# Two-part glue potting machine

**Who needs it**
- Equipment hire firms that place potting machines with makers of power adapters and LED drivers for a few months at a time.
- Crews change, units travel by van, and glue sets where it shouldn't.

**Product**
- A floor-standing machine that stores, meters, mixes and pours two-part potting resin into electronics cases.
- 200 a year.

**Work**
- Cases of 85 × 250 × 22 mm, two per load, 300 cm³ each; both full within 90 s.
- Reach over 270 × 270 mm; the outlet lifts 90 mm clear of the cases.
- Moves at 400 mm/s or more; pours within ±0.5 mm of the taught path.
- Carries 10 kg of work, and 5 kg of attachments at the head.
- Loading height 850 to 1,050 mm.

**Glue**
- Resin up to 2,000 mPa·s, with filler that settles.
- Ratio set from 3:1 to 6:1 by volume without changing parts, held within ±3%.
- 25 l of resin and 5 l of hardener between refills.
- Storage from full vacuum, for degassing, to 6 bar.

**Site and transport**
- 230 V, 1,400 W; shop air at 5 to 7 bar; indoors.
- Rolls through a 900 × 2,000 mm doorway; at most 1,450 mm long and 220 kg dry.

**Hard use**
- Set glue costs one cheap part and 15 minutes.
- Dripped glue must not stop the motion.
- One stop control halts every drive and the glue; nothing drops.
- Users can reach the glue equipment without reaching mains parts.

**Cost**
- €8,000 to build, including bought parts.

**Maker**
- A builder of dispensing equipment with sheet-metal, machining, welding and assembly shops, and regular suppliers of castings, extrusions, mouldings, springs, circuit boards, coatings and automation parts.

The designer's answer:

**1. What 90 seconds asks for**

Two cases take 600 cm³. At 8 cm³/s they pour in 75 s, which leaves 15 s for moves. Resin then flows at 6.0 to 6.9 cm³/s and hardener at 2.0 to 1.1 cm³/s, from 3:1 to 6:1. The other governing loads are 5 kg hanging at the head, 10 kg at the edge of the work, and 6 bar under a tank lid.

**2. Tanks and robot on top, pumps below**

A cabinet 1,160 × 680 mm carries the robot on the left and both tanks on the right. The top of the fixture lies at 966 mm, within the loading height. Tanks inside the cabinet would be hard to open, as the stirrer hangs almost 500 mm below its lid. On the deck the lids have open space above them, outlets fall toward the pumps, and vacuum can draw resin from a drum on the floor.

Pumps on the head would shorten the hoses. But pump, reducer and servo weigh 5 to 6 kg a set. Two sets add over 100 N to the 92 N of head and attachments, and the vertical drive gives 157 N. So they stay in the cabinet, at the price of 2.2 m of hose.

The frame is bolted 40 mm aluminium profile. A welded steel frame would be stiff too, but one bent post would condemn it.

**3. The table moves, so the hoses follow less**

A fixed table needs a gantry that drags hoses both ways. Here the table moves fore and aft and the head sideways and vertically. The 330 mm table with 300 mm of travel sweeps from 45 to 675 mm behind the cabinet's front, so it stays over the deck.

All three axes share one 110 mm wide aluminium box extrusion, cut to 580, 544 and 320 mm. That is 289 m a year from one die, and one kind of belt clamp and idler to stock.

- **Belt or screw:** a 10 mm lead screw turns at 3,000 rpm for 500 mm/s, where a stepper has little torque left. A 20-tooth pulley moves 60 mm a turn and needs 500 rpm.
- **Table:** 10 kg plus about 4.5 kg of moving parts at 3 m/s² asks 44 N. The motor gives 1 N m / 9.55 mm = 105 N.
- **Sideways:** about 17 kg asks 51 N of the same 105 N.
- **Vertical:** 9.4 kg weighs 92 N; 1.5 N m gives 157 N. The power-off brake holds 2 N m / 9.55 mm = 209 N.
- **Guides:** 100 N at the fixture's edge lifts the far rail with 100 × (150 − 31) / 62 = 192 N, little for two 15 mm guide blocks.

Steppers serve the cost aim, though they still need encoders to show a stall; servos go only where the ratio depends on them.

**4. Keeping glue off the rails**

Bellows would trap glue in their folds. Instead a 3 mm metal strip covers each axis, and the saddle's wings pass under it with 2 mm to spare. On the table axis the strip is 130 mm wide over a 110 mm body, so drips fall outside it.

**5. A ratio that survives pressure changes**

Pressure and timed valves would let the ratio drift with viscosity. Two gear pumps, 3.6 and 1.2 cm³ a turn, each have a servo with a 10:1 reducer. At 8 cm³/s the resin pump turns at 100 to 114 rpm and the hardener pump at 100 to 57 rpm.

With a 6.5 mm bore, the resin hose loses 128 × 2 × 2.2 × 6.9×10⁻⁶ / (π × 0.0065⁴) Pa, about 7 bar. The 2 mm nozzle adds about 1 bar. Pressure switches trip at 16 bar and bypass valves are fully open at 20. Even at 20 bar the larger pump asks 2 MPa × 3.6 cm³ / 2π = 1.15 N m, against 6 N m rated.

**6. Mixing in a part that is thrown away**

A and B stay apart as far as the mixing tube's hub. A static mixer relies on flow and length; a driven rotor mixes at every ratio. Rotor and tube are one disposable set under a round nut, and the rotor slides off a 4 mm square. Solvent, then air, can flush the passages above. The shaft's tip, its seal and the valve body's face inside the hub also meet mixed glue and must be wiped.

A long hose keeps pushing after the pump stops, so each component has a valve at the head. Its poppet closes backward: two 5 mm rods withdrawing 3 mm suck back 0.12 cm³. At 20 bar the glue pushes each poppet open with 2 MPa × 24.5 mm² = 49 N, against 84 N of spring. Air at 5 bar on the 25 mm piston gives 245 N, above the spring's 135 N when open.

The valve body is milled from 6061. A casting would still need every bore machined, so at 200 a year it saves little.

**7. Tanks for vacuum and 6 bar**

The resin tank is 300 mm across and holds about 29 l at its upper float; the hardener tank is 172 mm and holds about 5.8 l. Both are stainless 304. The large shell, 3 mm thick, sees 0.6 × 297 / (2 × 3) = 30 MPa.

A flat 8 mm bottom, taken as simply supported, would reach about 250 MPa in the large tank, above 304's yield. A spun 3 mm dished end with a 300 mm crown radius sees 30 MPa in its crown and, with the usual factor of 1.54 for its 30 mm knuckle, about 46 MPa there. A 450 mm crown with a 15 mm knuckle would be about 20 mm shallower, but would see about 95 MPa, and a crown radius above the tank's diameter is outside usual vessel-code shapes. The dished end also drains to the middle. The small tank can keep a flat 8 mm plate: its 82 MPa doubles to about 164 MPa at the outlet hole, still below 304's yield of 210.

Swing bolts open faster than a ring of screws. Each of the large lid's four carries 9.4 kN. Its 12 mm pin bends at 4,720 N × 7 mm / 169.6 mm³ = 195 MPa, so it is hardened stainless. A paddle sweeps close over the dished end, where filler settles.

The large lid has the stirrer's 50 mm bore at its most stressed place. Taken as a plate held at its bolts, it bends there with 3,360 N mm per mm of width. At 20 mm thick that makes 6 × 3,360 / 20² = 50 MPa, which the bore doubles to about 100 MPa. At 15 mm it would be about 180 MPa, close to 304's yield of 210.

**8. Hire users open doors**

Mains switchgear, supplies and servo drives stand behind a partition and a screwed shield inside the left door. The main switch locks. The stop button drops the contactor and removes every drive's enable; springs then shut the valves and set the vertical brake.

The cables of the vertical motor, mixer and solenoids share a chain on the beam with an air tube. The glue hoses arch separately from behind the right column.

**Making**
- **Frame, axis bodies, columns:** extrusions sawn, drilled and, where they locate, milled. Constant sections suit them.
- **Panels, doors, console, brackets:** cut and folded sheet or bar. Side panels are 1 mm narrower than their openings and shimmed.
- **Saddles, end plates, head parts:** milled 6061. Dowels locate the axis and head joints; some second dowels sit in slots, so hole spacing may vary.
- **Valve, mixer and stirrer parts:** mostly turned, with related seats bored in one chucking; the paddle is folded sheet.
- **Tanks:** rolled shells, TIG welded. Rims are milled after welding, because heat distorts a finished seal face.
- **Fixture:** routed phenolic, with lead-ins 4 mm deep for the cases.
- **Bought:** guides, motors, pumps, drives, cocks, mixing tubes, levelling castors.

**Assembly and service**
1. Load slot nuts, bolt the frame, fit floor and castors.
2. Fit the electrics wall, partition and pump sets.
3. Fit panels and deck.
4. Build the robot from base to head, then fit its table and fixture; bolt it down from below.
5. Fit the tested tanks, then hoses and cables.
6. Close with shield and doors.

The sideways motor blocks the beam screws at its end, so it comes out before the beam does.

**Check against the brief**
- **Fill time:** 75 s of pouring plus 4.3 s for the cycle's moves makes about 79 s of the 90; met on paper. Flow at 2,000 mPa·s is to be tested.
- **Reach:** 300 × 300 mm; met, with 5 mm beyond the area at the tightest end. **Lift:** 101 mm; met.
- **Speed:** 500 mm/s sideways and at the table, 400 mm/s vertically; met on paper. Vertically the weight and 3 m/s² ask (92 + 28) N × 9.55 mm = 1.15 N m, so the motor is specified for 1.5 N m at 400 rpm, which leaves 0.35 N m for friction and hoses. **±0.5 mm:** to be tested.
- **Payloads, 10 and 5 kg:** drives and brake suffice; stiffness to be tested.
- **Loading height:** 966 mm; met.
- **Ratio range:** met by pump speed. **±3%:** to be tested.
- **Filler:** whether the paddle keeps it suspended, and how fast it wears the gear pumps, is to be tested.
- **Capacity:** the tanks hold 29 and 5.8 l, but the lower floats drop after about 19 and 4.7 l. The PLC lets the pumps run on below them, and calls for a refill only 6 l and 0.3 l later, counted in pump turns. That gives 19 + 6 = 25 l and 4.7 + 0.3 = 5 l; met.
- **Vacuum and 6 bar:** to be proof tested, and the diaphragm pump's vacuum measured. At 6 bar the dished end sees about 46 MPa in its knuckle and 60 MPa at its outlet hole, the large lid about 100 MPa and the small tank's bottom about 164 MPa, all below 304's yield.
- **Power:** loads total about 1,060 W, leaving 340 W for losses; to be measured. **Air:** valves work at 5 bar; met.
- **Doorway:** about 820 mm deep with rear cable loops, 1,610 mm high; met. **Length:** about 1,395 mm from the cable chain's bend, at the left end of travel, to the filling valve; met.
- **Mass:** estimated 178 kg; to be weighed.
- **Travel by van:** not shown; it needs lashing points, and locks for the table and the sideways axis, which have no brakes.
- **Set glue, 15 minutes:** to be tested. **Drips:** covered; to be tested.
- **Stop:** circuit, springs and brake provide it; to be tested.
- **Mains separation:** missed as written. Terminals and drives are shut away, but the pump servos, vacuum pump and stirrer motor beside the glue run on 230 V, in closed, earthed cases. Each motor and its connections must go behind a vented cover that only a tool opens, and the mains cables beside the glue into conduit.
- **Cost:** not costed; parts and shop hours must be priced against the €8,000 before release. The shared axis, steppers and bought parts serve it.

Open weak spots: a stalled axis goes unnoticed until it homes again, so the steppers need encoders and drivers that report a stall; the nozzle can reach 5 mm below a case's inner floor, so the controller's lower limit must rise by more than that; and brass cocks and elbows carry the hardener, so amine types need a compatibility test, and stainless fittings if brass fails it.

The robot's work space has no guard, and that can't stay: it needs one that stops every drive when opened, within the 55 mm of length and 80 mm of depth that the limits leave.

Still to be worked out are the guard's shape round the moving head and hoses, with its switch, and the motor covers' cooling air and cable entries, with the conduit's route. The model that follows has none of these yet, nor the van fittings and the changes for the weak spots. I hold back its release until they are all made.

design.py (build123d, millimetres) builds the pieces and their assembly, and ends with product, the parts list, where each made piece names the folder of its shop programs. Its other words: bodies: what moves as one, the first standing still; joins: how the copies of a body hold; joints: a tree, each at 0 in the pose drawn; stops: copies that meet at the end of a range; loops: pins that close a linkage; couples: gears, screws, belts and cables; springs: their two ends; cables: drawn only; order: each copy with the way it comes from, and how far; show: about six seconds of the product at work; carries: the load of its use; yearly: how many are made in a year; spec: the ratings, loads, sizes and flows of such a product; drives: what moves each axis; tools: tool points with their payload. Part 1 of 5:

FILE: design.py
"""Two-component glue potting machine: a portal robot and two pressure tanks on a cabinet, and two metering pumps inside it."""

import math
from collections import defaultdict, namedtuple
from functools import cache

from build123d import *


X, Y, Z = Vector(1, 0, 0), Vector(0, 1, 0), Vector(0, 0, 1)
CUT = Mode.SUBTRACT

# ---------------------------------------------------------------- sizes

# Threads: ISO metric, and ISO 228 pipe threads
G14, G38, G1 = 13.16, 16.66, 33.25
PITCH = {3: 0.5, 4: 0.7, 5: 0.8, 6: 1, 8: 1.25, 10: 1.5, 12: 1.75, 16: 1.5, 20: 1.5, 22: 1, 30: 1.5,
         G14: 1.337, G38: 1.337, G1: 2.309}

# Cabinet
WIDTH, DEPTH, DECK, DECK_T = 1160, 680, 750, 2
PROFILE, SLOT_LIP, FRAME_LOW = 40, 4.3, 104
MID = PROFILE / 2
FRAME_TOP = DECK - DECK_T
POST_L, LONG_L, SHORT_L = FRAME_TOP - FRAME_LOW, WIDTH - 2 * PROFILE, DEPTH - 2 * PROFILE
SILL, LINTEL = FRAME_LOW + PROFILE, FRAME_TOP - PROFILE
BAY_Z = (SILL + LINTEL) / 2
CROSS_X, CROSS_SCREW_Y = (475, 860), (100, 580)  # cross members
FLOOR_T = 1.5
FLOOR = SILL + FLOOR_T
DOOR_W, DOOR_H, DOOR_T, DOOR_GAP, DOOR_SWING = 537, 560, 1.2, 2, 110
HINGE_Z, HINGE_HOLE, HINGE_PITCH, HINGE_OUT = 210, 21, 22, 4
HANDLE_X, HANDLE_PITCH, CATCH_X = 52, 96, 60
PANEL_T, PANEL_H, PANEL_FLANGE, PANEL_SCREW_Z = 1, 562, 30, 200
FAN_Y, FAN_Z, FAN_PITCH = 355, 570, 105
FOOT_PLATE, FOOT_PLATE_T, FOOT_IN = 100, 12, 44
BACKPLATE_X, BACKPLATE_Y, BACKPLATE_W, BACKPLATE_T = 245, 600, 360, 2
PARTITION_X, PARTITION_T, PASS_Y, PASS_Z = 497, 1, 470, 330
FIT_GAP = 1  # a folded sheet is so much smaller than the opening that it goes into
WALL_H = LINTEL - FLOOR - FIT_GAP
WALL_Z, SIDE_PANEL_W = FLOOR + WALL_H / 2, SHORT_L - FIT_GAP
SHIELD_T, SHIELD_SCREW_X, MOUNT_OUT, MOUNT_DEEP = 3, (110, 400), 13, MID - PANEL_T

# Robot base
ROBOT_X, BASE_W, BASE_FRONT, BASE_REAR = 245, 500, -20, 680
BASE_LOW, BASE_LIP, BASE_TOP, SLOPE = 787, 806, 918.5, 55
SIDE_T, SKIN_T, BASE_FLOOR_T = 10, 1.5, 2
INNER = BASE_W / 2 - SIDE_T
BAR_Y, BAR_W, BAR_H, FOOT_X = (110, 540, 625), 40, 20, 195
BAR_LOW = BASE_LOW + BASE_FLOOR_T
SLOPE_L = (BASE_TOP - BASE_LIP) / math.sin(math.radians(SLOPE))
STOP_AT, START_AT, SCREEN_AT, PURGE_AT = (-194, 76), (-108, 70), (63, 76), (188, 72)  # across, and up the slope
BACK_GLAND_X, BACK_GLAND_Z = (-150, 110, 166, 194, 138, 222), 860
COLUMN_W, COLUMN_D, COLUMN_TOP, COLUMN_PORT = 30, 120, 1201, 10

# Linear axes: x along the travel, y across, z up from the rail bed
BODY_HALF, BODY_WALL, BODY_LIP, BODY_BACK, BED_T, END_T = 55, 4, 26, 88, 8, 8
PORTS = [(y, z) for y in (-48.5, 48.5) for z in (-10, -81.5)]  # screw ports of the extrusion
RAIL_Y, RAIL_W, BLOCK_X, BLOCK_L, BLOCK_W, BLOCK_H, BLOCK_PITCH = 31, 15, 30.6, 58.8, 32, 16, 25  # MGN15H
SADDLE_L, WING_Z, WEB_Z, RISER_Z = 120, 28, 35, 43
STRIP_Z, STRIP_T, STRIP_W, TABLE_STRIP_W = 37, 3, 92, 130
WHEEL_IN, NEMA23, PILOT23, MOTOR_L, Z_MOTOR_L, BRAKE_L = 44, 47.14, 38.1, 76, 112, 40
TEETH, BELT_PITCH, BELT_IN, BELT_OUT, BELT_Z, BELT_W = 20, 3, 9.2, 10.4, 3, 15  # HTD 3M
JAW_Y, JACK_Z, GLAND_Z, FIX_Y, BEAM_BOLT_Z = 10.3, -13, -50, 17, (-26, -66)
BEAM_DOWEL_X, BEAM_DOWEL_Z, DATUM_H = BASE_W / 2 + 4, sum(BEAM_BOLT_Z) / 2, 2.5
BUFFER_L, BUFFER_PITCH, BUFFER_Z, BUFFER_POSTS = 20, 52, 25, {25: "Buffer post", 40: "Long buffer post"}
HEAD_X, TABLE_Y, Z_MID = 105, 340, 1288
BEAM_Y, BEAM_Z = BASE_REAR - BODY_BACK, COLUMN_TOP + BODY_HALF
BEAM_TOP = BEAM_Z + BODY_HALF
Z_BED_Y = BEAM_Y - RISER_Z - BODY_BACK
Y_MID, Y_BED_Z = 360, BAR_LOW + BAR_H + BODY_BACK
# travel: the controller's limits, from the body's middle; posts: the lengths under the buffers, at the idler's and the motor's end
Slide = namedtuple("Slide", "name length rail travel posts plane now on moves speed")
Y_AXIS = Slide("Y", 580, 500, (-150, 150), (40, 40), Plane((ROBOT_X, Y_MID, Y_BED_Z), Y, Z), TABLE_Y - Y_MID, "frame", "table", 500)
X_AXIS = Slide("X", 544, 500, (-150, 150), (25, 25), Plane((ROBOT_X, BEAM_Y, BEAM_Z), X, -Y), HEAD_X - ROBOT_X, "frame", "carriage", 500)
Z_AXIS = Slide("Z", 320, 300, (-75, 50), (0, 25), Plane((HEAD_X, Z_BED_Y, Z_MID), Z, -Y), 50, "carriage", "head", 400)
Z_TOP = Z_MID + Z_AXIS.length / 2 + END_T

# Table, fixture and work
TABLE_W, TABLE_L, TABLE_T, TABLE_CORNER = 240, 330, 8, 4
FIXTURE_W, FIXTURE_L, FIXTURE_T, NEST_DEPTH, NEST_LEAD = 300, 280, 18, 9, 4
CASE_W, CASE_L, CASE_H, CASE_X = 85, 250, 22, 97

# Cable chain
LINK, LINK_TURN, LINK_SWING, CHAIN_X, CHAIN_Y, CHAIN_LIFT = 40, 30, 40, -40, 596, 17
LYING_LINKS, LOW_LINKS, TOP_LINKS = 7, 4, 3
CHAIN_R = LINK / 2 / math.sin(math.radians(LINK_TURN / 2))
CHAIN_Z = BEAM_TOP + CHAIN_LIFT
ANCHOR_X, TOW_X, CHAIN_SCREW_X = CHAIN_X + (LYING_LINKS + LOW_LINKS) * LINK, CHAIN_X + TOP_LINKS * LINK, (22, 34)
LIGHT_X, LIGHT_Y, LIGHT_D = 480, 642, 54

# Mixing head: the origin is where the mixer's axis meets the plane of the valve rods
HEAD_PLATE_T, VALVE_Z = 10, 1230
VALVE_HALF, VALVE_FRONT, VALVE_BACK, VALVE_H = 45, -32, 38, 22
NOZZLE_Y, NOZZLE_DROP = Z_BED_Y - RISER_Z - HEAD_PLATE_T - VALVE_BACK, 150
ROD_X, SEAT_Y, INLET_Y, HUB_Z, STROKE = 22, -10, -18, -8, 3
PILOT_D, PILOT_L, ROD_SEAL_L, SEAT_D, PLUG_Y, OUTLET_X = 16, 5, 2.4, 7.5, 16, 8
CYLINDER_SPIGOT_L = PILOT_L - 0.2  # short of its bore's floor, so that a cylinder seats on its shoulder alone
MIXER_SEAL_Z, MIXER_SEAL_H, GLAND_STEP, GLAND_T, GLAND_PITCH, WEEP_Z = HUB_Z + 1, 4, 5, 4, 22, 1
CYLINDER_D, CYLINDER_L, CYLINDER_FLOOR, CAP_T, TIE_PITCH, PISTON_Z, PISTON_T = 40, 31, 2, 11, 23, 18, 7
FLUSH_X, FLUSH_UP, FLUSH_OUT = 35.5, 14, 36
BRIDGE_W, BRIDGE_H, BRIDGE_ROOF, BRIDGE_PITCH, TUNNEL_W, COCK_OUT = 56, 44, 8, 46, 32, 24

# Tanks, for full vacuum to 6 bar: z up from the deck
Tank = namedtuple("Tank", "name x y d wall seam floor_t rim rim_t lid_t cord bolt bolt_r bolt_l pin pin_z eye_w lug_t turn pad_t pad_span pad_h")
TANK_A = Tank("A", 1010, 200, 300, 3, 104, 3, 550, 9, 20, 5, 12, 170, 110, 12, 476, 14, 6, -22.5, 5, 23, 92)
TANK_B = Tank("B", 700, 392, 172, 2, 8, 8, 328, 7, 10, 4, 8, 102, 70, 8, 276, 9, 4, -15, 3, 17, 66)
RIM_W, RIM_IN, RIM_LEAD, SOCKET_D, SOCKET_L = 17, 2, 2, 25, 30  # the rim stands RIM_IN deep in the lid
CROWN_R, KNUCKLE_R, SKIRT_H = 300, 30, 6  # inside the large tank's dished end
KNUCKLE_TURN = math.degrees(math.asin((TANK_A.d / 2 - TANK_A.floor_t - KNUCKLE_R) / (CROWN_R - KNUCKLE_R)))
DISH_H = CROWN_R - (CROWN_R - KNUCKLE_R) * math.cos(math.radians(KNUCKLE_TURN)) + SKIRT_H
DRAIN_Z = {"A": TANK_A.seam - DISH_H, "B": TANK_B.seam}
RING_T, RING_BORE, HOOP_T, HOOP_H, LEG_R, LEG_D, LEG_TURN, TAB_R = 5, 145, 2, 10, 118, 25, -140, 99
FILL_TURN, FILL_Z, FILL_R, ELBOW = 12, 468, 203, 35
PLUG_TURN, PLUG_Z, BOSS_TURN, BOSS_Z, BOSS_D = -72, (122, 515), -63, 485, 14
LID_PORTS = {"A": {"regulator": (72, -74), "vent": (112, -36), "relief": (-108, -25), "float": (40, 105), "vacuum": (-80, 62)},
             "B": {"regulator": (-8, -36), "vent": (-10, 18), "relief": (40, 44), "float": (44, -2), "vacuum": (-57, -9)}}
SIGHT_AT = (-26, -113)
STOOL_H, STOOL_SCREW_R, GEARBOX_PITCH, STIR_LOW, STIR_TOP, STIR_SET_Z = 70, 38, 73.5, -516, 45, (39, 56)

# Metering pumps
PUMP_X, PUMP_Y, PUMP_RISE, GEAR_W = {"A": 960, "B": 720}, 300, 60, {"A": 24, "B": 8}
BRACKET_T, BRACKET_HALF, BRACKET_W, SEAT_BORE, FLANGE_PITCH, SERVO_PITCH, REDUCER_L = 6, 50, 100, 50.1, 66, 49.5, 80
BRACKET_H = PUMP_RISE + 44
GUARD_H, GUARD_PITCH = BRACKET_H + 2, 126

ALU, EXTRUDED, STAINLESS = "aluminium 6061-T6", "aluminium 6063-T6", "stainless steel 304"
STEEL, SHEET, GALVANISED = "mild steel S235", "steel DC01", "galvanised steel DX51D"
WHITE, BLACK, BLUE, RED = "white paint", "black plastic", "#1747a6 plastic", "#cf1f2e plastic"

# ---------------------------------------------------------------- features


def at(point, up=Z, x=None):
    """The place at a point whose z runs along up."""
    up = Vector(up)
    return Plane(point, x or (X if abs(up.X) < 1e-6 else Z.cross(up)), up).location


def polar(r, angle, z=0):
    return Vector(r * math.cos(math.radians(angle)), r * math.sin(math.radians(angle)), z)


def grid(dx, dy, z=0, x=0, y=0):
    """The corners of a rectangle about (x, y); two points where a side is 0."""
    return [Vector(x + i, y + j, z) for i in sorted({-dx / 2, dx / 2}) for j in sorted({-dy / 2, dy / 2})]


def quarters(r, first, z=0):
    return [polar(r, first + 90 * k, z) for k in range(4)]


def thirds(r, first, z=0):
    return [polar(r, first + 120 * k, z) for k in range(3)]


def mirrored(half):
    """A whole outline from its right half."""
    return half + [(-u, v) for u, v in reversed(half)]


def round_port(u, v, d):
    return [(u + p.X, v + p.Y) for p in (polar(d / 2, a) for a in range(0, 360, 20))]


def block(x0, x1, y0, y1, z0, z1, mode=Mode.ADD):
    with Locations(((x0 + x1) / 2, (y0 + y1) / 2, (z0 + z1) / 2)):
        Box(abs(x1 - x0), abs(y1 - y0), abs(z1 - z0), mode=mode)


def rod(d, start, along, length, mode=Mode.ADD):
    with Locations(*[at(p, along) for p in (start if isinstance(start, list) else [start])]):
        Cylinder(d / 2, length, align=(Align.CENTER, Align.CENTER, Align.MIN), mode=mode)


def disc(d, z0, z1, mode=Mode.ADD):
    rod(d, (0, 0, z0), Z, z1 - z0, mode)


def hexagon(flats, start, along, length, mode=Mode.ADD):
    with BuildSketch(at(start, along)) as face:
        RegularPolygon(flats / 2, 6, major_radius=False)
    extrude(face.sketch, length, mode=mode)


def slab(w, h, r, z0, z1, x=0, y=0, mode=Mode.ADD):
    with BuildSketch(at((x, y, z0))) as face:
        RectangleRounded(w, h, r)
    extrude(face.sketch, z1 - z0, mode=mode)


def prism(outline, plane, start, end, voids=(), mode=Mode.ADD):
    with BuildSketch(plane.offset(start)) as face:
        Polygon(*outline, align=None)
        for void in voids:
            Polygon(*void, align=None, mode=CUT)
    extrude(face.sketch, end - start, dir=plane.z_dir, mode=mode)


def turned(profile, mode=Mode.ADD):
    """A body of revolution about z from (diameter, z) corners."""
    with BuildSketch(Plane.XZ) as face:
        Polygon(*[(d / 2, z) for d, z in profile], align=None)
    revolve(face.sketch, Axis.Z, mode=mode)


# Turned pieces: (diameter, z) corners of the outside and of the bore, both from the lower end up.
Profile = namedtuple("Profile", "outside bore", defaults=((),))


def lathe(shape):
    turned([*shape.outside, *(reversed(shape.bore) if shape.bore else [(0, shape.outside[-1][1]), (0, shape.outside[0][1])])])


def ring_groove(root, low, high):
    turned([(root, low), (root + 6, low), (root + 6, high), (root, high)], CUT)


def flange(middle, outward, width, leg, t, angle=90, up=Z):
    """A bend of inner radius t and its leg. middle: the middle of the sheet's edge, on the outer face."""
    middle = Vector(middle)
    hinge = Axis(middle + up * 2 * t, outward.cross(up))
    with BuildSketch(Plane(middle + up * t / 2, up.cross(outward), outward)) as edge:
        Rectangle(width, t)
    revolve(edge.sketch, hinge, angle)
    extrude(edge.sketch.rotate(hinge, angle), leg)


def channel(span, width, depth, t):
    """A sheet on z = 0, span long in y, with both ends folded up to depth."""
    block(-width / 2, width / 2, -span / 2 + 2 * t, span / 2 - 2 * t, 0, t)
    for way in (Y, -Y):
        flange(way * (span / 2 - 2 * t), way, width, depth - 2 * t, t)


def hood(width, span, high, foot):
    """A hat section of 1 mm sheet, span wide inside in y, on two feet that lie on z = 0."""
    block(-width / 2, width / 2, 1 - span / 2, span / 2 - 1, high - 1, high)
    for way in (Y, -Y):
        flange(way * (span / 2 - 1) + Z * high, way, width, high - 4, 1, up=-Z)
        flange(way * span / 2 + Z * 2, -Z, width, foot, 1, up=way)


def pan(w, h, t, sides, ends):
    """A sheet with all four edges folded up, and open corners."""
    block(-w / 2 + 2 * t, w / 2 - 2 * t, -h / 2 + 2 * t, h / 2 - 2 * t, 0, t)
    for p in grid(w - 5 * t, h - 5 * t):
        block(p.X - t / 2, p.X + t / 2, p.Y - t / 2, p.Y + t / 2, 0, t, CUT)
    for s in (1, -1):
        flange(X * s * (w / 2 - 2 * t), X * s, h - 6 * t, sides - 2 * t, t)
        flange(Y * s * (h / 2 - 2 * t), Y * s, w - 6 * t, ends - 2 * t, t)


# kind: cut (with the outline), drill, flat (flat-bottomed), bore (flat-bottomed, H7), ream or tap; sink: a countersink's diameter;
# head: a counterbore's diameter and depth; lead: the depth of a lead-in
Holes = namedtuple("Holes", "points along d depth kind blind sink head lead", defaults=("drill", False, 0, None, 0))
LEAD_ANGLE = 30


def flare(lead):
    """How much wider, on each side, a lead-in of this depth makes a mouth."""
    return lead * math.tan(math.radians(LEAD_ANGLE))


def pilot(h):
    """Diameter and full depth of the drill that opens these holes."""
    if h.kind == "tap":
        return round(h.d - PITCH[h.d] + 0.01, 1), h.depth + 2.5 * PITCH[h.d] * h.blind
    return {"ream": (round(h.d - 0.2, 1), h.depth + 0.5 * h.blind), "bore": (h.d - 0.4, h.depth)}.get(h.kind, (h.d, h.depth))


def drill(sets):
    """Cuts sets of holes: each is a revolved section, repeated at its points."""
    for h in sets.values() if isinstance(sets, dict) else sets:
        mouth = ([(h.head[0], 0), h.head, (h.d, h.head[1])] if h.head else
                 [(h.sink, 0), (h.d, (h.sink - h.d) / 2)] if h.sink else [(h.d + 2 * flare(h.lead), 0), (h.d, h.lead)])
        d, depth = pilot(h)
        floor = [(d, h.depth), (d, depth), (0, depth + 0.3 * d)] if h.blind and h.kind not in ("flat", "bore") else [(0, h.depth)]
        with BuildPart(mode=Mode.PRIVATE) as hole:
            turned(list(dict.fromkeys([(0, 0), *mouth, (h.d, h.depth), *floor])))
        with Locations(*[at(p, h.along) for p in h.points]):
            add(hole.part, mode=CUT)


# Dowels ISO 2338, mostly 4 x 10, locate every joint from the base to the nozzle: pressed into one part, a sliding fit in the other
DOWEL_IN, DOWEL_TIGHT, DOWEL_FREE, DOWEL_SLOT = 6, 3.97, 4.02, 7


def dowel_seats(points, along):
    return Holes(points, along, DOWEL_TIGHT, DOWEL_IN, "ream", True)


def dowel_holes(points, along, depth, blind=False):
    return Holes(points, along, DOWEL_FREE, depth, "ream", blind)


# A second dowel's slot points at the first dowel: it stops the part turning, and leaves their distance free.
DowelSlot = namedtuple("DowelSlot", "centre long wide depth")


def dowel_slot(slot, inward, lengthwise):
    with BuildSketch(at(slot.centre, inward, lengthwise)) as mouth:
        SlotOverall(slot.long, slot.wide)
    extrude(mouth.sketch, slot.depth, mode=CUT)


# ---------------------------------------------------------------- parts list

PIECES = {}


def made(name, material, finish, **more):
    PIECES[name] = {"folder": name.lower().replace(" ", "_"), "material": material, "finish": finish, **more}
    return cache


def bought(name, what, material=None, finish=None, **more):
    PIECES[name] = {"bought": what, **({"material": material, "finish": finish or material} if material else {}), **more}
    return cache


def thread(male, d, starts, along, length):
    return [{"male": male, "d": d, "pitch": PITCH[d], "from": list(Vector(p)), "to": list(Vector(p) + along * length)}
            for p in (starts if isinstance(starts, list) else [starts])]


def male(d, length, start=(0, 0, 0), along=-Z):
    return thread(True, d, start, along, length)


def female(d, length, start=(0, 0, 0), along=-Z):
    return thread(False, d, start, along, length)


# ---------------------------------------------------------------- standard parts

STANDARDS = {"Cap screw": "ISO4762", "Button screw": "ISO7380", "Sunk screw": "ISO10642", "Set screw": "ISO4026", "Nut": "ISO4032",
             "Dowel": "ISO2338", "Rivet": "RIVET", "O-ring": "ORING", "Gland": "GLAND", "Washer": "ISO7089", "E-clip": "DIN6799"}
BEARINGS = {"688": (8, 10.6, 16, 5), "6003": (17, 22.8, 35, 10)}  # bore, inner ring, outside, width


@cache
def make_cap_screw(d, length):
    head, key = {3: (5.5, 2.5), 4: (7, 3), 5: (8.5, 4), 6: (10, 5), 8: (13, 6)}[d]
    with BuildPart() as p:
        turned([(0, -length), (d - 0.8, -length), (d, 0.4 - length), (d, 0), (head, 0), (head, 0.9 * d), (0.9 * head, d), (0, d)])
        hexagon(key, (0, 0, d), -Z, 0.55 * d, CUT)
    return p.part


@cache
def make_button_screw(d, length):
    head, key = {3: (5.7, 2), 4: (7.6, 2.5), 5: (9.5, 3), 6: (10.5, 4), 8: (14, 5)}[d]
    with BuildPart() as p:
        turned([(0, -length), (d - 0.8, -length), (d, 0.4 - length), (d, 0), (head, 0), (head, 0.08 * d), (0.85 * head, 0.28 * d), (0.45 * head, 0.55 * d), (0, 0.55 * d)])
        hexagon(key, (0, 0, 0.55 * d), -Z, 0.35 * d, CUT)
    return p.part


@cache
def make_sunk_screw(d, length):
    with BuildPart() as p:
        turned([(0, -length), (d - 0.8, -length), (d, 0.4 - length), (d, -0.62 * d), (2.24 * d, 0), (0, 0)])
        hexagon(0.6 * d, (0, 0, 0), -Z, 0.44 * d, CUT)
    return p.part


@cache
def make_set_screw(d, length):
    with BuildPart() as p:
        turned([(0, -length), (d - 0.9, -length), (d, 0.45 - length), (d, 0), (0, 0)])
        hexagon(d / 2, (0, 0, 0), -Z, 2, CUT)
    return p.part


@cache
def make_nut(d):
    flats, high = {4: (7, 3.2), 5: (8, 4.7), 6: (10, 5.2)}[d]
    with BuildPart() as p:
        hexagon(flats, (0, 0, 0), Z, high)
        disc(d, 0, high, CUT)
    return p.part


def ring(bore, outside, high):
    with BuildPart() as p:
        turned([(bore, 0), (outside, 0), (outside, high), (bore, high)])
    return p.part


@cache
def make_washer():
    return ring(5.3, 10, 1)


E_CLIP_D, E_CLIP_T = 9, 1.1


@cache
def make_e_clip():
    with BuildPart() as p:
        turned([(E_CLIP_D, 0), (18.5, 0), (18.5, E_CLIP_T), (E_CLIP_D, E_CLIP_T)])
        block(0, 10, -3.8, 3.8, 0, E_CLIP_T, CUT)
    return p.part


@cache
def make_dowel(d, length):
    with BuildPart() as p:
        disc(d, 0, length)
        chamfer(p.edges().filter_by(GeomType.CIRCLE), d / 10)
    return p.part


@cache
def make_rivet(d, grip):
    head = [(d, 0), (1.75 * d, 0), (1.4 * d, 0.3 * d), (0.8 * d, 0.52 * d), (0, 0.6 * d)]
    with BuildPart() as p:
        turned(head + [(w, -grip - z) for w, z in reversed(head)])
    return p.part


@cache
def make_o_ring(bore, cord):
    with BuildPart() as p:
        Torus((bore + cord) / 2, cord / 2)
    return p.part


@cache
def make_gland(d):
    with BuildPart() as p:
        turned([(0, -8), (d, -8), (d, 0), (15.2, 0), (15.2, 5.5), (21.2, 5.5), (21.2, 19), (15.2, 25), (0, 25)])
        hexagon(19, (0, 0, 0), Z, 3.5)
        disc(10, -8, 25, CUT)
    return p.part


@bought("Air inlet", "bulkhead quick-coupling plug M16 for 8 mm tube", "brass CW617N", "chrome", threads=male(16, 8))
def make_air_inlet():
    with BuildPart() as p:
        turned([(0, -8), (16, -8), (16, 0), (12, 0), (12, 12), (9.5, 13), (9.5, 15), (12, 16), (12, 19), (10, 20), (10, 25), (0, 25)])
        hexagon(19, (0, 0, 0), Z, 5)
        disc(7.2, -8, 25, CUT)
    return p.part


@bought("Gland nut", "lock nut for cable gland M16 x 1.5", "PA6", BLACK, threads=female(16, 5, along=Z))
def make_gland_nut():
    with BuildPart() as p:
        hexagon(22, (0, 0, 0), Z, 5)
        disc(16, 0, 5, CUT)
    return p.part


def bearing_ring(size, outer):
    bore, race, outside, width = BEARINGS[size]
    return ring(race + 0.1, outside, width) if outer else ring(bore, race, width)


@bought("Idler bearing inner", "BEARING 688")
def make_idler_bearing_inner():
    return bearing_ring("688", False)


@bought("Idler bearing outer", "BEARING 688")
def make_idler_bearing_outer():
    return bearing_ring("688", True)


@bought("Stirrer bearing inner", "BEARING 6003")
def make_stirrer_bearing_inner():
    return bearing_ring("6003", False)


@bought("Stirrer bearing outer", "BEARING 6003")
def make_stirrer_bearing_outer():
    return bearing_ring("6003", True)


def slot_nut(d):
    """The origin lies in the profile's face; the slot runs along x. A sprung ball bears on the slot's floor, so the nut stays where it is put."""
    with BuildPart() as p:
        prism(mirrored([(3.9, -1.2), (3.9, -SLOT_LIP), (9.7, -SLOT_LIP), (9.7, -7.8), (7.5, -10)]), Plane.YZ, -8, 10)
        with Locations((7, 0, -9.8)):
            Sphere(2.5)
        disc(d, -10, 0, CUT)
    return p.part


@bought("Slot nut M5", "sliding nut M5 for slot 8, with spring ball", STEEL, "zinc steel", threads=female(5, 8.8, (0, 0, -1.2)))
def make_slot_nut_m5():
    return slot_nut(5)


@bought("Slot nut M6", "sliding nut M6 for slot 8, with spring ball", STEEL, "zinc steel", threads=female(6, 8.8, (0, 0, -1.2)))
def make_slot_nut_m6():
    return slot_nut(6)


@bought("Slotted shim", "slotted shim 20 x 20 x 1, slot 7", STAINLESS, "stainless steel")
def make_slotted_shim():
    with BuildPart() as p:
        slab(20, 20, 2, 0, FIT_GAP)
        block(-10, 3.5, -3.5, 3.5, 0, FIT_GAP, CUT)
    return p.part


@bought("Panel mount", "quarter-turn panel mounting clip for slot 8, with M6 nut", "PA6-GF30", BLACK, threads=female(6, MOUNT_DEEP, (0, 0, MOUNT_OUT), Y))
def make_panel_mount():
    """It lies like a slot nut. Its hammer foot goes in through the slot, and a quarter turn clamps it."""
    with BuildPart() as p:
        turned([(0, -8), (17, -8), (17, -SLOT_LIP), (7.8, -SLOT_LIP), (7.8, 0), (0, 0)])
        block(-4, 4, -10, 10, -8, 0, Mode.INTERSECT)
        block(-9, 9, 0, MOUNT_DEEP, 0, MOUNT_OUT + 8)
        rod(6, (0, 0, MOUNT_OUT), Y, MOUNT_DEEP, CUT)
    return p.part


PRESS_HOLE = {3: 4.2, 4: 5.4}


def press_nut(d, outside):
    """The origin lies on the sheet."""
    shank = PRESS_HOLE[d] + 0.09
    with BuildPart() as p:
        turned([(d, -1.4), (shank, -1.4), (shank, 0), (outside, 0), (outside, d / 2), (d, d / 2)])
    return p.part


@bought("Clinch nut M3", "knurled self-clinching nut M3", STEEL, "zinc steel", threads=female(3, 2.9, (0, 0, 1.5)))
def make_clinch_nut_m3():
    return press_nut(3, 6.3)


@bought("Clinch nut M4", "knurled self-clinching nut M4", STEEL, "zinc steel", threads=female(4, 3.4, (0, 0, 2)))
def make_clinch_nut_m4():
    return press_nut(4, 7.9)


STUD_L = 10


@bought("Earth stud", "weld stud M4 x 10 with nut, serrated washer and earth lug", STAINLESS, "stainless steel")
def make_earth_stud():
    with BuildPart() as p:
        turned([(0, 0), (5.5, 0), (5.5, 1), (9, 1), (9, 3), (4, 3), (4, STUD_L), (0, STUD_L)])
        hexagon(7, (0, 0, 3), Z, 3.2)
    return p.part


def shaft_end(d, z0, z1, flat_from, flat_to):
    """A motor's or pump's shaft, with a flat toward +x."""
    with BuildPart() as p:
        disc(d, z0, z1)
        block(flat_of(d), d, -d, d, flat_from, flat_to, CUT)
    return p.part


def flat_of(d):
    return d / 2 - (0.5 if d < 10 else 1)


# ---------------------------------------------------------------- cabinet


def frame_section():
    """Outline and voids of the 40 x 40 profile with 8 mm slots."""
    side = mirrored([(6, 7.7), (10.2, 11.9), (10.2, MID - SLOT_LIP), (4.1, MID - SLOT_LIP), (4.1, MID), (18, MID)][::-1]) + [(-19.4, 19.4)]
    corner = [(12.2, 12.2), (18, 12.2), (18, 17), (17, 18), (12.2, 18)]
    turns = [lambda u, v: (u, v), lambda u, v: (-v, u), lambda u, v: (-u, -v), lambda u, v: (v, -u)]
    return [t(*p) for t in turns for p in side], [[t(*p) for p in corner] for t in turns] + [round_port(0, 0, 6.8)]


def member_holes(length, tapped, across_x=(), across_y=()):
    """M8 in both ends of the core, and the holes through which a key reaches the next member's screw."""
    sets = [Holes([(-MID, 0, z) for z in across_x], X, 7, PROFILE), Holes([(0, -MID, z) for z in across_y], Y, 7, PROFILE),
            Holes([(0, 0, 0)], Z, 8, tapped, "tap", True), Holes([(0, 0, length)], -Z, 8, tapped, "tap", True)]
    return [h for h in sets if h.points]


POST_HOLES = member_holes(POST_L, 16, (MID, POST_L - MID), (MID, POST_L - MID))
LONG_HOLES = member_holes(LONG_L, 20, across_x=[x - PROFILE for x in CROSS_X])
SHORT_HOLES = member_holes(SHORT_L, 20)


def member(length, holes):
    outline, voids = frame_section()
    with BuildPart() as p:
        prism(outline, Plane.XY, 0, length, voids)
        drill(holes)
    return p.part


@made("Post", EXTRUDED, "aluminium")
def make_post():
    return member(POST_L, POST_HOLES)


@made("Long rail", EXTRUDED, "aluminium")
def make_long_rail():
    return member(LONG_L, LONG_HOLES)


@made("Short rail", EXTRUDED, "aluminium")
def make_short_rail():
    return member(SHORT_L, SHORT_HOLES)


FOOT_HOLES = {"post": Holes([(MID, MID, 0)], Z, 9, FOOT_PLATE_T),
              "rails": Holes([(85, MID, 0), (MID, 85, 0)], Z, 6.6, FOOT_PLATE_T),
              "stem": Holes([(FOOT_IN, FOOT_IN, 0)], Z, 12, FOOT_PLATE_T, "tap")}


@made("Foot plate", STEEL, "zinc steel")
def make_foot_plate():
    with BuildPart() as p:
        prism([(1, 1), (FOOT_PLATE, 1), (FOOT_PLATE, 39), (39, FOOT_PLATE), (1, FOOT_PLATE)], Plane.XY, 0, FOOT_PLATE_T)
        fillet(p.edges().filter_by(Axis.Z), 4)
        drill(FOOT_HOLES)
    return p.part


CASTOR, CASTOR_H = "levelling castor with M12 stem, 250 kg", FRAME_LOW - FOOT_PLATE_T


@bought("Castor body", CASTOR, "aluminium A380", "#c9c2a4 paint", threads=male(12, FOOT_PLATE_T - 0.5, (0, 0, CASTOR_H), Z))
def make_castor_body():
    with BuildPart() as p:
        turned([(0, 34), (18, 34), (18, 52), (36, 52), (44, CASTOR_H), (12, CASTOR_H), (12, FRAME_LOW - 0.5), (0, FRAME_LOW - 0.5)])
        for y in (-15, 12):
            prism([(0, 62), (0, 88), (50, 88), (84, 36), (80, 26), (68, 26), (40, 62)], Plane.XZ, y, y + 3)
        rod(8, (74, -15, 34), Y, 30)
    return p.part


@bought("Castor pad", CASTOR, "PA6", BLACK)
def make_castor_pad():
    with BuildPart() as p:
        turned([(0, 0), (82, 0), (86, 3), (86, 16), (80, 22), (40, 34), (0, 34)])
    return p.part


@bought("Castor wheel", CASTOR, "PA6", BLACK)
def make_castor_wheel():
    with BuildPart() as p:
        turned([(8, -12), (52, -12), (60, -8), (60, 8), (52, 12), (8, 12)])
    return p.part


def sheet_holes(points, d, t):
    """Holes that are cut with the outline of a sheet on z = 0, seen from above."""
    return Holes([(*tuple(p)[:2], t) for p in points], -Z, d, t, "cut")


HOSE_HOLE = (575, 600)
ROBOT_FEET = [(x, y) for x in (-FOOT_X, FOOT_X) for y in (BAR_Y[0], BAR_Y[2])]
CORNERS = [(MID, MID), (WIDTH - MID, MID), (WIDTH - MID, DEPTH - MID), (MID, DEPTH - MID)]
TAB_HOLES = Holes(quarters(TAB_R, 45, TANK_B.floor_t), -Z, 6.6, TANK_B.floor_t)
RING_HOLES = Holes(thirds(120, -48), Z, 6, RING_T, "tap")
DECK_HOLES = {"rails": sheet_holes([(x, y) for x in (200, 420, 640, 860) for y in (MID, DEPTH - MID)], 6.6, DECK_T),
              "cross": sheet_holes([(CROSS_X[0], CROSS_SCREW_Y[0]), (CROSS_X[1], CROSS_SCREW_Y[1])], 6.6, DECK_T),
              "posts": sheet_holes(CORNERS, 9, DECK_T),
              "robot": Holes([(ROBOT_X + x, y, 0) for x, y in ROBOT_FEET], Z, 9, DECK_T, "cut"),
              "tanks": sheet_holes([p + (t.x, t.y) for t, h in ((TANK_A, RING_HOLES), (TANK_B, TAB_HOLES)) for p in map(Vector, h.points)], 6.6, DECK_T),
              "outlet A": sheet_holes([(TANK_A.x, TANK_A.y)], RING_BORE, DECK_T),
              "outlet B": sheet_holes([(TANK_B.x, TANK_B.y)], 50, DECK_T),
              "hoses": sheet_holes([HOSE_HOLE], 70, DECK_T),
              "spare": sheet_holes([(716, 256), (733, 141)], 22, DECK_T)}


@made("Deck", STAINLESS, "stainless steel")
def make_deck():
    with BuildPart() as p:
        slab(WIDTH, DEPTH, 3, 0, DECK_T, WIDTH / 2, DEPTH / 2)
        drill(DECK_HOLES)
    return p.part


def grommet(t, d=70):
    with BuildPart() as p:
        turned([(d - 6, -2), (d + 3, -2), (d + 3, 0), (d, 0), (d, t), (d + 8, t), (d + 8, t + 2), (d - 6, t + 2)])
    return p.part


@bought("Deck grommet", "open grommet 70 for 2 mm sheet", "rubber", "black rubber")
def make_deck_grommet():
    return grommet(DECK_T)


@bought("Partition grommet", "open grommet 70 for 1 mm sheet", "rubber", "black rubber")
def make_partition_grommet():
    return grommet(PARTITION_T)


@bought("Drain grommet", "open grommet 20 for 1 mm sheet", "rubber", "black rubber")
def make_drain_grommet():
    return grommet(PANEL_T, 20)


VACUUM_AT, TRAP_AT, TRAP_PITCH = (570, 135), {"A": (760, 95), "B": (680, 95)}, 84
FLOOR_HOLES = {"cross": sheet_holes([(x, y) for x in CROSS_X for y in CROSS_SCREW_Y], 6.6, FLOOR_T),
               "backplate": sheet_holes(grid(300, 0, 0, BACKPLATE_X, DEPTH - MID), 6.6, FLOOR_T),
               "pumps": sheet_holes([p for x in PUMP_X.values() for p in grid(76, 36, 0, x, PUMP_Y)], 6.6, FLOOR_T),
               "guards": sheet_holes([p for x in PUMP_X.values() for p in grid(GUARD_PITCH, 0, 0, x, PUMP_Y)], 6.6, FLOOR_T),
              "traps": sheet_holes([p for spot in TRAP_AT.values() for p in grid(0, TRAP_PITCH, 0, *spot)], 6.6, FLOOR_T),
              "vacuum": sheet_holes(grid(100, 0, 0, *VACUUM_AT), 6.6, FLOOR_T)}


@made("Cabinet floor", GALVANISED, "zinc steel")
def make_cabinet_floor():
    half = [(LONG_L / 2 - 1, 22), (LONG_L / 2 - 1, 43), (LONG_L / 2 + 8, 43), (LONG_L / 2 + 8, DEPTH - 43), (LONG_L / 2 - 3, DEPTH - 43), (LONG_L / 2 - 3, DEPTH - 11)]
    with BuildPart() as p:
        prism([(WIDTH / 2 + u, v) for u, v in mirrored(half)], Plane.XY, 0, FLOOR_T)
        for x in SHIELD_SCREW_X:
            block(x - 23, x + 23, 0, 43, 0, FLOOR_T, CUT)  # room to turn a panel mount
        drill(FLOOR_HOLES)
    return p.part


def wall_holes(pitch, z, t):
    """Screw holes in the two flanges of a wall that stands between floor and lintel, seen from inside."""
    inside = WALL_H / 2 - t
    return [Holes(grid(pitch, 0, z, y=s * inside), Y * s, 7, t, "cut") for s in (-1, 1)]


PARTITION_HOLES = wall_holes(CROSS_SCREW_Y[1] - CROSS_SCREW_Y[0], PARTITION_X - CROSS_X[0], PARTITION_T)


@made("Partition", GALVANISED, "zinc steel")
def make_partition():
    with BuildPart() as p:
        channel(WALL_H, SHORT_L, 36, PARTITION_T)
        drill(PARTITION_HOLES)
        rod(70, (DEPTH / 2 - PASS_Y, PASS_Z - WALL_Z, 0), Z, PARTITION_T, CUT)
    return p.part


# On the backplate: across from its middle, and up from its middle
DIN_AT, DIN_L, EARTH_AT, EARTH_PITCH = (0, 190), 340, (-80, -220), 112
SUPPLY_H, DRIVE_H = 215, 160
WALL_UNITS = [("Supply 24 V", -140, SUPPLY_H), ("Supply 48 V", -60, SUPPLY_H), ("Servo drive", 40, DRIVE_H), ("Servo drive", 120, DRIVE_H)]
BACKPLATE_HOLES = wall_holes(300, DEPTH - MID - BACKPLATE_Y, BACKPLATE_T)
BACKPLATE_NUTS = [Holes([p for _, x, h in WALL_UNITS for p in grid(0, h + 14, x=-x)] + grid(DIN_L - 16, 0, 0, *DIN_AT) + grid(EARTH_PITCH, 0, 0, -EARTH_AT[0], EARTH_AT[1]),
                        Z, PRESS_HOLE[4], BACKPLATE_T)]


@made("Backplate", GALVANISED, "zinc steel")
def make_backplate():
    with BuildPart() as p:
        channel(WALL_H, BACKPLATE_W, 69, BACKPLATE_T)
        drill(BACKPLATE_HOLES + BACKPLATE_NUTS)
    return p.part


DOOR_X = PROFILE + DOOR_GAP + DOOR_W / 2
HINGE_X = MID + HINGE_HOLE
DOOR_HOLES = {"hinges": Holes([p for z in (-HINGE_Z, HINGE_Z) for p in grid(0, HINGE_PITCH, 0, HINGE_X + HINGE_HOLE - DOOR_X, z)], Z, 5.5, DOOR_T, "cut"),
              "handle": sheet_holes(grid(0, HANDLE_PITCH, x=WIDTH / 2 - HANDLE_X - DOOR_X), 4.5, DOOR_T)}


@made("Door", SHEET, WHITE)
def make_door():
    with BuildPart() as p:
        pan(DOOR_W, DOOR_H, DOOR_T, 15, 15)
        drill(DOOR_HOLES)
    return p.part


DOOR_STUD_IN = 50
SHIELD_HOLES = sheet_holes([(x, z) for x in SHIELD_SCREW_X for z in (SILL + MOUNT_OUT, LINTEL - MOUNT_OUT)], 6.6, SHIELD_T)


@made("Mains shield", "ABS V0", "grey plastic")
def make_mains_shield():
    """It shuts the electrics' bay behind the left door, and comes off only with a key. The door's earth wire passes the slit."""
    with BuildPart() as p:
        block(PROFILE + FIT_GAP, PARTITION_X - 2, SILL + FIT_GAP, LINTEL - FIT_GAP, 0, SHIELD_T)
        slab(2 * (DOOR_GAP + DOOR_STUD_IN + 5), 8, 3, 0, SHIELD_T, PROFILE, BAY_Z, CUT)
        drill([SHIELD_HOLES])
    return p.part


PANEL_HOLES = [Holes(grid(0, 2 * PANEL_SCREW_Z, MID, s * (SIDE_PANEL_W / 2 - PANEL_T)), X * s, 7, PANEL_T, "cut") for s in (-1, 1)]


def side_panel(*openings):
    with BuildPart() as p:
        pan(SIDE_PANEL_W, PANEL_H, PANEL_T, PANEL_FLANGE, 10)
        drill([*PANEL_HOLES, *openings])
    return p.part


FAN_AT, DRAIN_AT, BLANK_AT, BLANK_D = (DEPTH / 2 - FAN_Y, FAN_Z - BAY_Z), (40, -150), (230, -230), 50
REAR_GLANDS = {"mains": (480, -220), "robot": (-120, 200), "motors": (-120, 160), "air": (420, -220)}
SWITCH_AT, SWITCH_PITCH, SWITCH_DEEP = (-120, 190), 36, 55
REAR_HOLES = Holes([p for k in (-1, 0, 1) for p in grid(LONG_L - 2 * MOUNT_OUT, 0, y=k * PANEL_SCREW_Z)], Z, 7, PANEL_T, "cut")


@made("Left panel", SHEET, WHITE)
def make_left_panel():
    return side_panel(sheet_holes([SWITCH_AT], 12, PANEL_T), sheet_holes(grid(SWITCH_PITCH, SWITCH_PITCH, 0, *SWITCH_AT), 4.5, PANEL_T))


@made("Right panel", SHEET, WHITE)
def make_right_panel():
    return side_panel(sheet_holes([FAN_AT], 114, PANEL_T), sheet_holes(grid(FAN_PITCH, FAN_PITCH, 0, *FAN_AT), 4.5, PANEL_T),
                      sheet_holes([DRAIN_AT], 20, PANEL_T), sheet_holes([BLANK_AT], BLANK_D, PANEL_T))


@made("Rear panel", SHEET, WHITE)
def make_rear_panel():
    """It is screwed on from outside."""
    vents = [(-420 + 24 * i, -200 + 24 * j) for i in range(8) for j in range(4)]
    with BuildPart() as p:
        channel(PANEL_H, LONG_L - 2 * FIT_GAP, 10, PANEL_T)
        drill([REAR_HOLES, sheet_holes(REAR_GLANDS.values(), 16.4, PANEL_T), sheet_holes(vents, 11, PANEL_T)])
    return p.part


@bought("Blanking grommet", "blind grommet 50 for 1 mm sheet", "rubber", "dark grey rubber")
def make_blanking_grommet():
    d = BLANK_D
    with BuildPart() as p:
        turned([(0, -4), (d, -4), (d + 8, -2), (d + 8, 0), (d, 0), (d, PANEL_T), (d + 3, PANEL_T), (d + 3, PANEL_T + 2), (0, PANEL_T + 2)])
    return p.part


ISOLATOR = "two-pole rotary main switch 230 V 20 A, lockable, with terminal shroud"


@bought("Main switch", ISOLATOR, "PA6 V0", "grey plastic", grams=130, threads=female(4, 10, grid(SWITCH_PITCH, SWITCH_PITCH), Z))
def make_main_switch():
    with BuildPart() as p:
        slab(48, 52, 4, 0, SWITCH_DEEP)
        disc(8, -PANEL_T, 0)
        rod(4, grid(SWITCH_PITCH, SWITCH_PITCH), Z, 12, CUT)
    return p.part


@bought("Main switch knob", ISOLATOR, "PA6 V0", RED, grams=40)
def make_main_switch_knob():
    with BuildPart() as p:
        slab(64, 64, 4, 0, 3)
        disc(40, 3, 14)
        slab(12, 46, 4, 14, 32)
        rod(7, (-6, 15, 23), X, 12, CUT)  # for a padlock
        rod(4.5, grid(SWITCH_PITCH, SWITCH_PITCH), Z, 3, CUT)
    return p.part


HINGE = "butt hinge 62 x 44, stainless"


def hinge_leaf(side):
    """The pin runs along y, HINGE_OUT above the leaves' underside."""
    block(0, side * 31, -22, 22, 0, 2)
    rod(8, (0, -22, HINGE_OUT), Y, 44)
    rod(5.5, grid(0, HINGE_PITCH, x=side * HINGE_HOLE), Z, 2, CUT)


@bought("Hinge post leaf", HINGE, STAINLESS, "stainless steel")
def make_hinge_post_leaf():
    with BuildPart() as p:
        hinge_leaf(-1)
        block(-5, 5, -10.1, 10.1, 0, 9, CUT)
        rod(4, (0, -22, HINGE_OUT), Y, 44)
    return p.part


@bought("Hinge door leaf", HINGE, STAINLESS, "stainless steel")
def make_hinge_door_leaf():
    with BuildPart() as p:
        hinge_leaf(1)
        for s in (-1, 1):
            block(-5, 5, s * 10, s * 22, 0, 9, CUT)
        rod(4.1, (0, -22, HINGE_OUT), Y, 44, CUT)
    return p.part


@bought("Bow handle", "bow handle 8 x 96", STEEL, "chrome", threads=female(4, 10, grid(0, HANDLE_PITCH), Z))
def make_bow_handle():
    half = HANDLE_PITCH / 2
    with BuildPart() as p:
        with BuildLine() as bow:
            FilletPolyline((0, -half, 0), (0, -half, 30), (0, half, 30), (0, half, 0), radius=10)
        with BuildSketch(at((0, -half, 0))):
            Circle(4)
        sweep(path=bow.line)
        rod(4, grid(0, HANDLE_PITCH), Z, 10, CUT)
    return p.part


@bought("Magnet catch", "magnet door catch, 40 N", "ABS", "white plastic")
def make_magnet_catch():
    with BuildPart() as p:
        block(-24, 24, -16, 4, 0, 12)
        block(-9, 9, 4, MID - DOOR_T, 5, 12)
        rod(5.5, grid(32, 0), Z, 12, CUT)
    return p.part


@bought("Fan", "fan 120 x 25, 24 V 3 W", "PBT-GF30", BLACK, grams=160, threads=female(4, 12, grid(FAN_PITCH, FAN_PITCH), Z))
def make_fan():
    with BuildPart() as p:
        slab(120, 120, 6, 0, 25)
        disc(114, 0, 25, CUT)
        disc(44, 3, 25)
        block(-58, 58, -3, 3, 22, 25)
        with Locations((0, 0, 12)), PolarLocations(37, 7):
            Box(34, 26, 1.5, rotation=(35, 0, 0))
        rod(4, grid(FAN_PITCH, FAN_PITCH), Z, 25, CUT)
    return p.part


@bought("Fan guard", "wire finger guard 120", STEEL, "chrome")
def make_fan_guard():
    with BuildPart() as p:
        for d in range(26, 120, 18):
            turned([(d - 4, 0), (d, 0), (d, 2), (d - 4, 2)])
        with Locations((0, 0, 1)), PolarLocations(42, 4, 45):
            Box(60, 3, 2)
        rod(10, grid(FAN_PITCH, FAN_PITCH), Z, 2)
        rod(4.5, grid(FAN_PITCH, FAN_PITCH), Z, 2, CUT)
    return p.part


# ---------------------------------------------------------------- electrics


def eared_unit(w, h, deep):
    """A case with a screw ear at each end, cooling slits, and a terminal strip on its face."""
    with BuildPart() as p:
        block(-w / 2, w / 2, -h / 2, h / 2, 0, deep)
        block(-w / 2, w / 2, -h / 2 - 13, h / 2 + 13, 0, 2)
        block(-6, 6, -h / 2 + 10, h / 2 - 10, deep, deep + 10)
        for x in (-18, -12, 12, 18):
            block(x - 1, x + 1, -h / 2 + 12, h / 2 - 12, deep - 2, deep, CUT)
        rod(4.5, grid(0, h + 14), Z, 2, CUT)
    return p.part


UNIT_DEEP, DRIVER_H, CONTROLLER_H, DRIVER_DEEP = 115, 98, 140, 34


@bought("Supply 24 V", "enclosed switching power supply 230 V to 24 V, 350 W", ALU, "aluminium", grams=850)
def make_supply_24_v():
    return eared_unit(50, SUPPLY_H, UNIT_DEEP)


@bought("Supply 48 V", "enclosed switching power supply 230 V to 48 V, 350 W", ALU, "aluminium", grams=850)
def make_supply_48_v():
    return eared_unit(50, SUPPLY_H, UNIT_DEEP)

@bought("Servo drive", "AC servo drive 230 V, 200 W, 5.7 A peak, with safe torque off", "PC-ABS V0", "dark grey plastic", grams=800)
def make_servo_drive():
    return eared_unit(46, DRIVE_H, UNIT_DEEP)


@bought("Stepper driver", "microstepping driver DM556, 50 V, 5.6 A", "PC-ABS V0", BLACK, grams=280)
def make_stepper_driver():
    return eared_unit(76, DRIVER_H, DRIVER_DEEP)


@bought("Motion controller", "three-axis motion controller 24 V 5 W, with pendant port", "PC-ABS V0", "dark grey plastic", grams=400)
def make_motion_controller():
    return eared_unit(100, CONTROLLER_H, DRIVER_DEEP)


@bought("Top-hat rail", "top-hat rail EN 60715, 35 x 7.5", STEEL, "zinc steel")
def make_top_hat_rail():
    with BuildPart() as p:
        prism(mirrored([(13.5, 0), (13.5, 6.5), (17.5, 6.5), (17.5, 7.5), (12.5, 7.5), (12.5, 1)]), Plane.YZ, -DIN_L / 2, DIN_L / 2)
        rod(4.5, grid(DIN_L - 16, 0), Z, 1, CUT)
    return p.part


@bought("Earth bar", "earth bar, nine terminals", "brass C360", "brass")
def make_earth_bar():
    with BuildPart() as p:
        block(-EARTH_PITCH / 2 - 6, EARTH_PITCH / 2 + 6, -5, 5, 0, 2)
        block(-48, 48, -5, 5, 2, 10)
        rod(4.5, grid(EARTH_PITCH, 0), Z, 2, CUT)
    return p.part


RAIL_UNITS = {"Breaker": (-139, 36), "Contactor": (-98, 45), "Relay": (-63, 23), "PLC": (14, 130), "Terminal block": (108, 56), "Mixer breaker": (146, 18)}  # middle, width
TERMINAL_Y, TERMINAL_Z = 34, 52


def rail_unit(name):
    """A case that clips on the top-hat rail, with a plain shoulder for the terminals on each side."""
    w = RAIL_UNITS[name][1]
    with BuildPart() as p:
        prism(mirrored([(17.5, 7.5), (17.5, 6.5), (15.5, 6.5), (15.5, 3), (44, 3), (44, TERMINAL_Z), (23, TERMINAL_Z), (23, 76)]), Plane.YZ, -w / 2, w / 2)
    return p.part


@bought("Breaker", "two-pole circuit breaker C10, 230 V, with rail clip", "PA6 V0", "white plastic", grams=220)
def make_breaker():
    return rail_unit("Breaker")


@bought("Contactor", "three-pole contactor 12 A, coil 24 V, with holding and mirror contacts and rail clip", "PA6 V0", "grey plastic", grams=340)
def make_contactor():
    return rail_unit("Contactor")


@bought("Relay", "two-channel solid-state relay 230 V 5 A, with rail clip", "PA6 V0", BLACK, grams=130)
def make_relay():
    return rail_unit("Relay")


@bought("PLC", "PLC 24 V 10 W, 16 inputs, 16 outputs, one analogue output, with rail clip", "PC-ABS V0", "dark grey plastic", grams=550)
def make_plc():
    return rail_unit("PLC")


@bought("Terminal block", "ten terminals 2.5 mm2, two of them fused, with rail clip", "PA6 V0", "grey plastic", grams=160)
def make_terminal_block():
    return rail_unit("Terminal block")


@bought("Mixer breaker", "one-pole circuit breaker C10, 60 V DC, with rail clip", "PA6 V0", "white plastic", grams=110)
def make_mixer_breaker():
    return rail_unit("Mixer breaker")


INTAKE, TEE_OUT, TEE_Z = Vector(-18, -70, 134), 24, 8
TRAP_H, TRAP_FOOT = 110, 4
TRAP_IN, TRAP_OUT = Vector(0, 14, TRAP_H + 14), Vector(0, -14, TRAP_H + 14)


@bought("Vacuum pump", "oil-free diaphragm vacuum pump 230 V 60 W", "aluminium A380", "grey paint", grams=2200, threads=male(10, 10, INTAKE))
def make_vacuum_pump():
    with BuildPart() as p:
        slab(120, 70, 6, 0, 6)
        block(-25, 25, -30, 30, 6, 24)
        rod(76, (0, -50, 55), Y, 130)
        slab(70, 56, 8, 20, 120, y=-70)
        rod(10, grid(36, 0, 120, y=-70), Z, 14)
        rod(6.6, grid(100, 0), Z, 6, CUT)
    return p.part


@bought("Intake tee", "push-in run tee M10 with two check valves", "acetal (POM)", BLACK, threads=female(10, 10))
def make_intake_tee():
    with BuildPart() as p:
        turned([(10, -10), (16, -10), (16, TEE_OUT), (6, TEE_OUT), (6, 0), (10, 0)])
        rod(14, (0, 3.5, TEE_Z), Y, TEE_OUT - 3.5)
        rod(5, (0, 0, TEE_Z), Y, TEE_OUT, CUT)
    return p.part


@bought("Vacuum trap", "liquid trap 0.2 l with float and filter", "copolyester", "clear")
def make_vacuum_trap():
    """A catch pot with a closed bowl: both ports are in its head, and the inlet ends in a down pipe."""
    with BuildPart() as p:
        disc(64, 0, TRAP_H)
        slab(24, TRAP_PITCH + 16, 6, 0, TRAP_FOOT)
        disc(58, TRAP_FOOT, TRAP_H - 8, CUT)
        for port, length in ((TRAP_IN, 55), (TRAP_OUT, 22)):
            rod(10, port, -Z, length)
            rod(6, port, -Z, length, CUT)
        rod(6.6, grid(0, TRAP_PITCH), Z, TRAP_FOOT, CUT)
    return p.part


# ---------------------------------------------------------------- metering pumps

PUMP_SEAT, REDUCER_SEAT = (Plane((0, s * BRACKET_HALF, PUMP_RISE), X * -s, Y * s) for s in (-1, 1))
BRACKET_HOLES = {"floor": sheet_holes(grid(76, 36), 6.6, BRACKET_T),
                 **{f"{kind} {name}": Holes([seat.from_local_coords(p) for p in points], -seat.z_dir, d, BRACKET_T, kind)
                    for name, seat in (("pump", PUMP_SEAT), ("reducer", REDUCER_SEAT))
                    for points, d, kind in (([(0, 0, 0)], SEAT_BORE, "cut"), (grid(FLANGE_PITCH, FLANGE_PITCH), 6, "tap"))}}


@made("Pump bracket", STEEL, "zinc steel")
def make_pump_bracket():
    with BuildPart() as p:
        channel(2 * BRACKET_HALF, BRACKET_W, BRACKET_H, BRACKET_T)
        drill(BRACKET_HOLES)
    return p.part


GUARD_HOLES = sheet_holes(grid(0, GUARD_PITCH), 7, 1)


@made("Coupling guard", "aluminium 5052-H32", "aluminium")
def make_coupling_guard():
    with BuildPart() as p:
        hood(2 * BRACKET_HALF - 2 * FIT_GAP, BRACKET_W + 2 * FIT_GAP, GUARD_H, 20)
        drill([GUARD_HOLES])
    return p.part


PUMP = {"A": "gear metering pump 3.6 cc/rev with packed seal", "B": "gear metering pump 1.2 cc/rev with packed seal"}
PORT_Z = 16
PUMP_PORTS = female(G38, 12, (42, 0, PORT_Z), -X) + female(G38, 12, (-42, 0, PORT_Z), X) + female(G14, 11, (-16, 46, PORT_Z), -Y)


def pump(gear_w):
    """Seal housing, port block, cavity plate and cover, along z from the mounting face."""
    with BuildPart() as p:
        prism(mirrored([(42, -42), (42, 38), (34, 46)]), Plane.XY, 0, 32)
        turned([(0, -22), (34, -22), (34, -12), (40, -12), (40, -4), (50, -4), (50, 0), (0, 0)])
        turned([(0, 32), (76, 32), (76, 32 + gear_w), (74, 32.5 + gear_w), (76, 33 + gear_w), (76, 52 + gear_w), (0, 52 + gear_w)])
        rod(13, quarters(28, 45, 52 + gear_w), Z, 8)
        disc(12.05, -22, 32 + gear_w, CUT)
        rod(6.6, grid(FLANGE_PITCH, FLANGE_PITCH), Z, 32, CUT)
        for s in (-1, 1):
            rod(G38, (42 * s, 0, PORT_Z), X * -s, 14, CUT)
        rod(G14, (-16, 46, PORT_Z), -Y, 13, CUT)
    return p.part


@bought("Pump A", PUMP["A"], "stainless steel 420", "stainless steel", threads=PUMP_PORTS)
def make_pump_a():
    return pump(GEAR_W["A"])


@bought("Pump B", PUMP["B"], "stainless steel 420", "stainless steel", threads=PUMP_PORTS)
def make_pump_b():
    return pump(GEAR_W["B"])


@bought("Pump A shaft", PUMP["A"], "stainless steel 420", "steel")
def make_pump_a_shaft():
    return shaft_end(12, -56, 32 + GEAR_W["A"], -56, -34)


@bought("Pump B shaft", PUMP["B"], "stainless steel 420", "steel")
def make_pump_b_shaft():
    return shaft_end(12, -56, 32 + GEAR_W["B"], -56, -34)


REDUCER, SERVO = "planetary reducer 60, 10:1", "AC servo motor 60 frame, 230 V 200 W, 0.64 N m, with encoder"


@bought("Reducer case", REDUCER, STEEL, "blackened steel", grams=950, threads=female(4, 10, grid(SERVO_PITCH, SERVO_PITCH, REDUCER_L)))
def make_reducer_case():
    with BuildPart() as p:
        disc(50, -4, 0)
        slab(80, 80, 6, 0, 10)
        disc(58, 10, 56)
        slab(60, 60, 6, 56, REDUCER_L)
        turned([(0, -4), (14.05, -4), (14.05, 40), (24.1, 40), (24.1, REDUCER_L - 4), (50.05, REDUCER_L - 4), (50.05, REDUCER_L), (0, REDUCER_L)], CUT)
        rod(4, grid(SERVO_PITCH, SERVO_PITCH, REDUCER_L), -Z, 12, CUT)
        rod(6.6, grid(FLANGE_PITCH, FLANGE_PITCH), Z, 10, CUT)
    return p.part


@bought("Reducer output", REDUCER, STEEL, "steel")
def make_reducer_output():
    return shaft_end(14, -38, 39.5, -38, -14)


@bought("Reducer input", REDUCER, STEEL, "steel")
def make_reducer_input():
    with BuildPart() as p:
        disc(24, 40, 76.8)
        disc(14, 49, 76.8, CUT)
        block(flat_of(14), 8, -5, 5, 49, 74)
    return p.part


@bought("Servo case", SERVO, "aluminium A380", "black paint", grams=900)
def make_servo_case():
    with BuildPart() as p:
        slab(60, 60, 6, 0, 80)
        rod(13, grid(SERVO_PITCH + 2, SERVO_PITCH + 2, 8), Z, 72, CUT)
        disc(50, -3, 0)
        disc(54, 80, 104)
        for z in (62, 84):
            block(-9, 9, 24, 42, z, z + 16)  # keyed sockets for power and encoder
        disc(14.05, -3, 60, CUT)
        rod(4.5, grid(SERVO_PITCH, SERVO_PITCH), Z, 8, CUT)
    return p.part


@bought("Servo rotor", SERVO, STEEL, "steel")
def make_servo_rotor():
    return shaft_end(14, -30, 60, -30, -5)


@bought("Pump coupling", "flexible shaft coupling 32 x 50, bores 12 and 14", ALU, "aluminium", threads=female(6, 9, [(16, 0, -15), (16, 0, 15)], -X))
def make_pump_coupling():
    with BuildPart() as p:
        turned([(14, -25), (32, -25), (32, -6), (28, -6), (28, 6), (32, 6), (32, 25), (12, 25), (12, 0), (14, 0)])
        rod(6, [(0, 0, -15), (0, 0, 15)], X, 16, CUT)
    return p.part
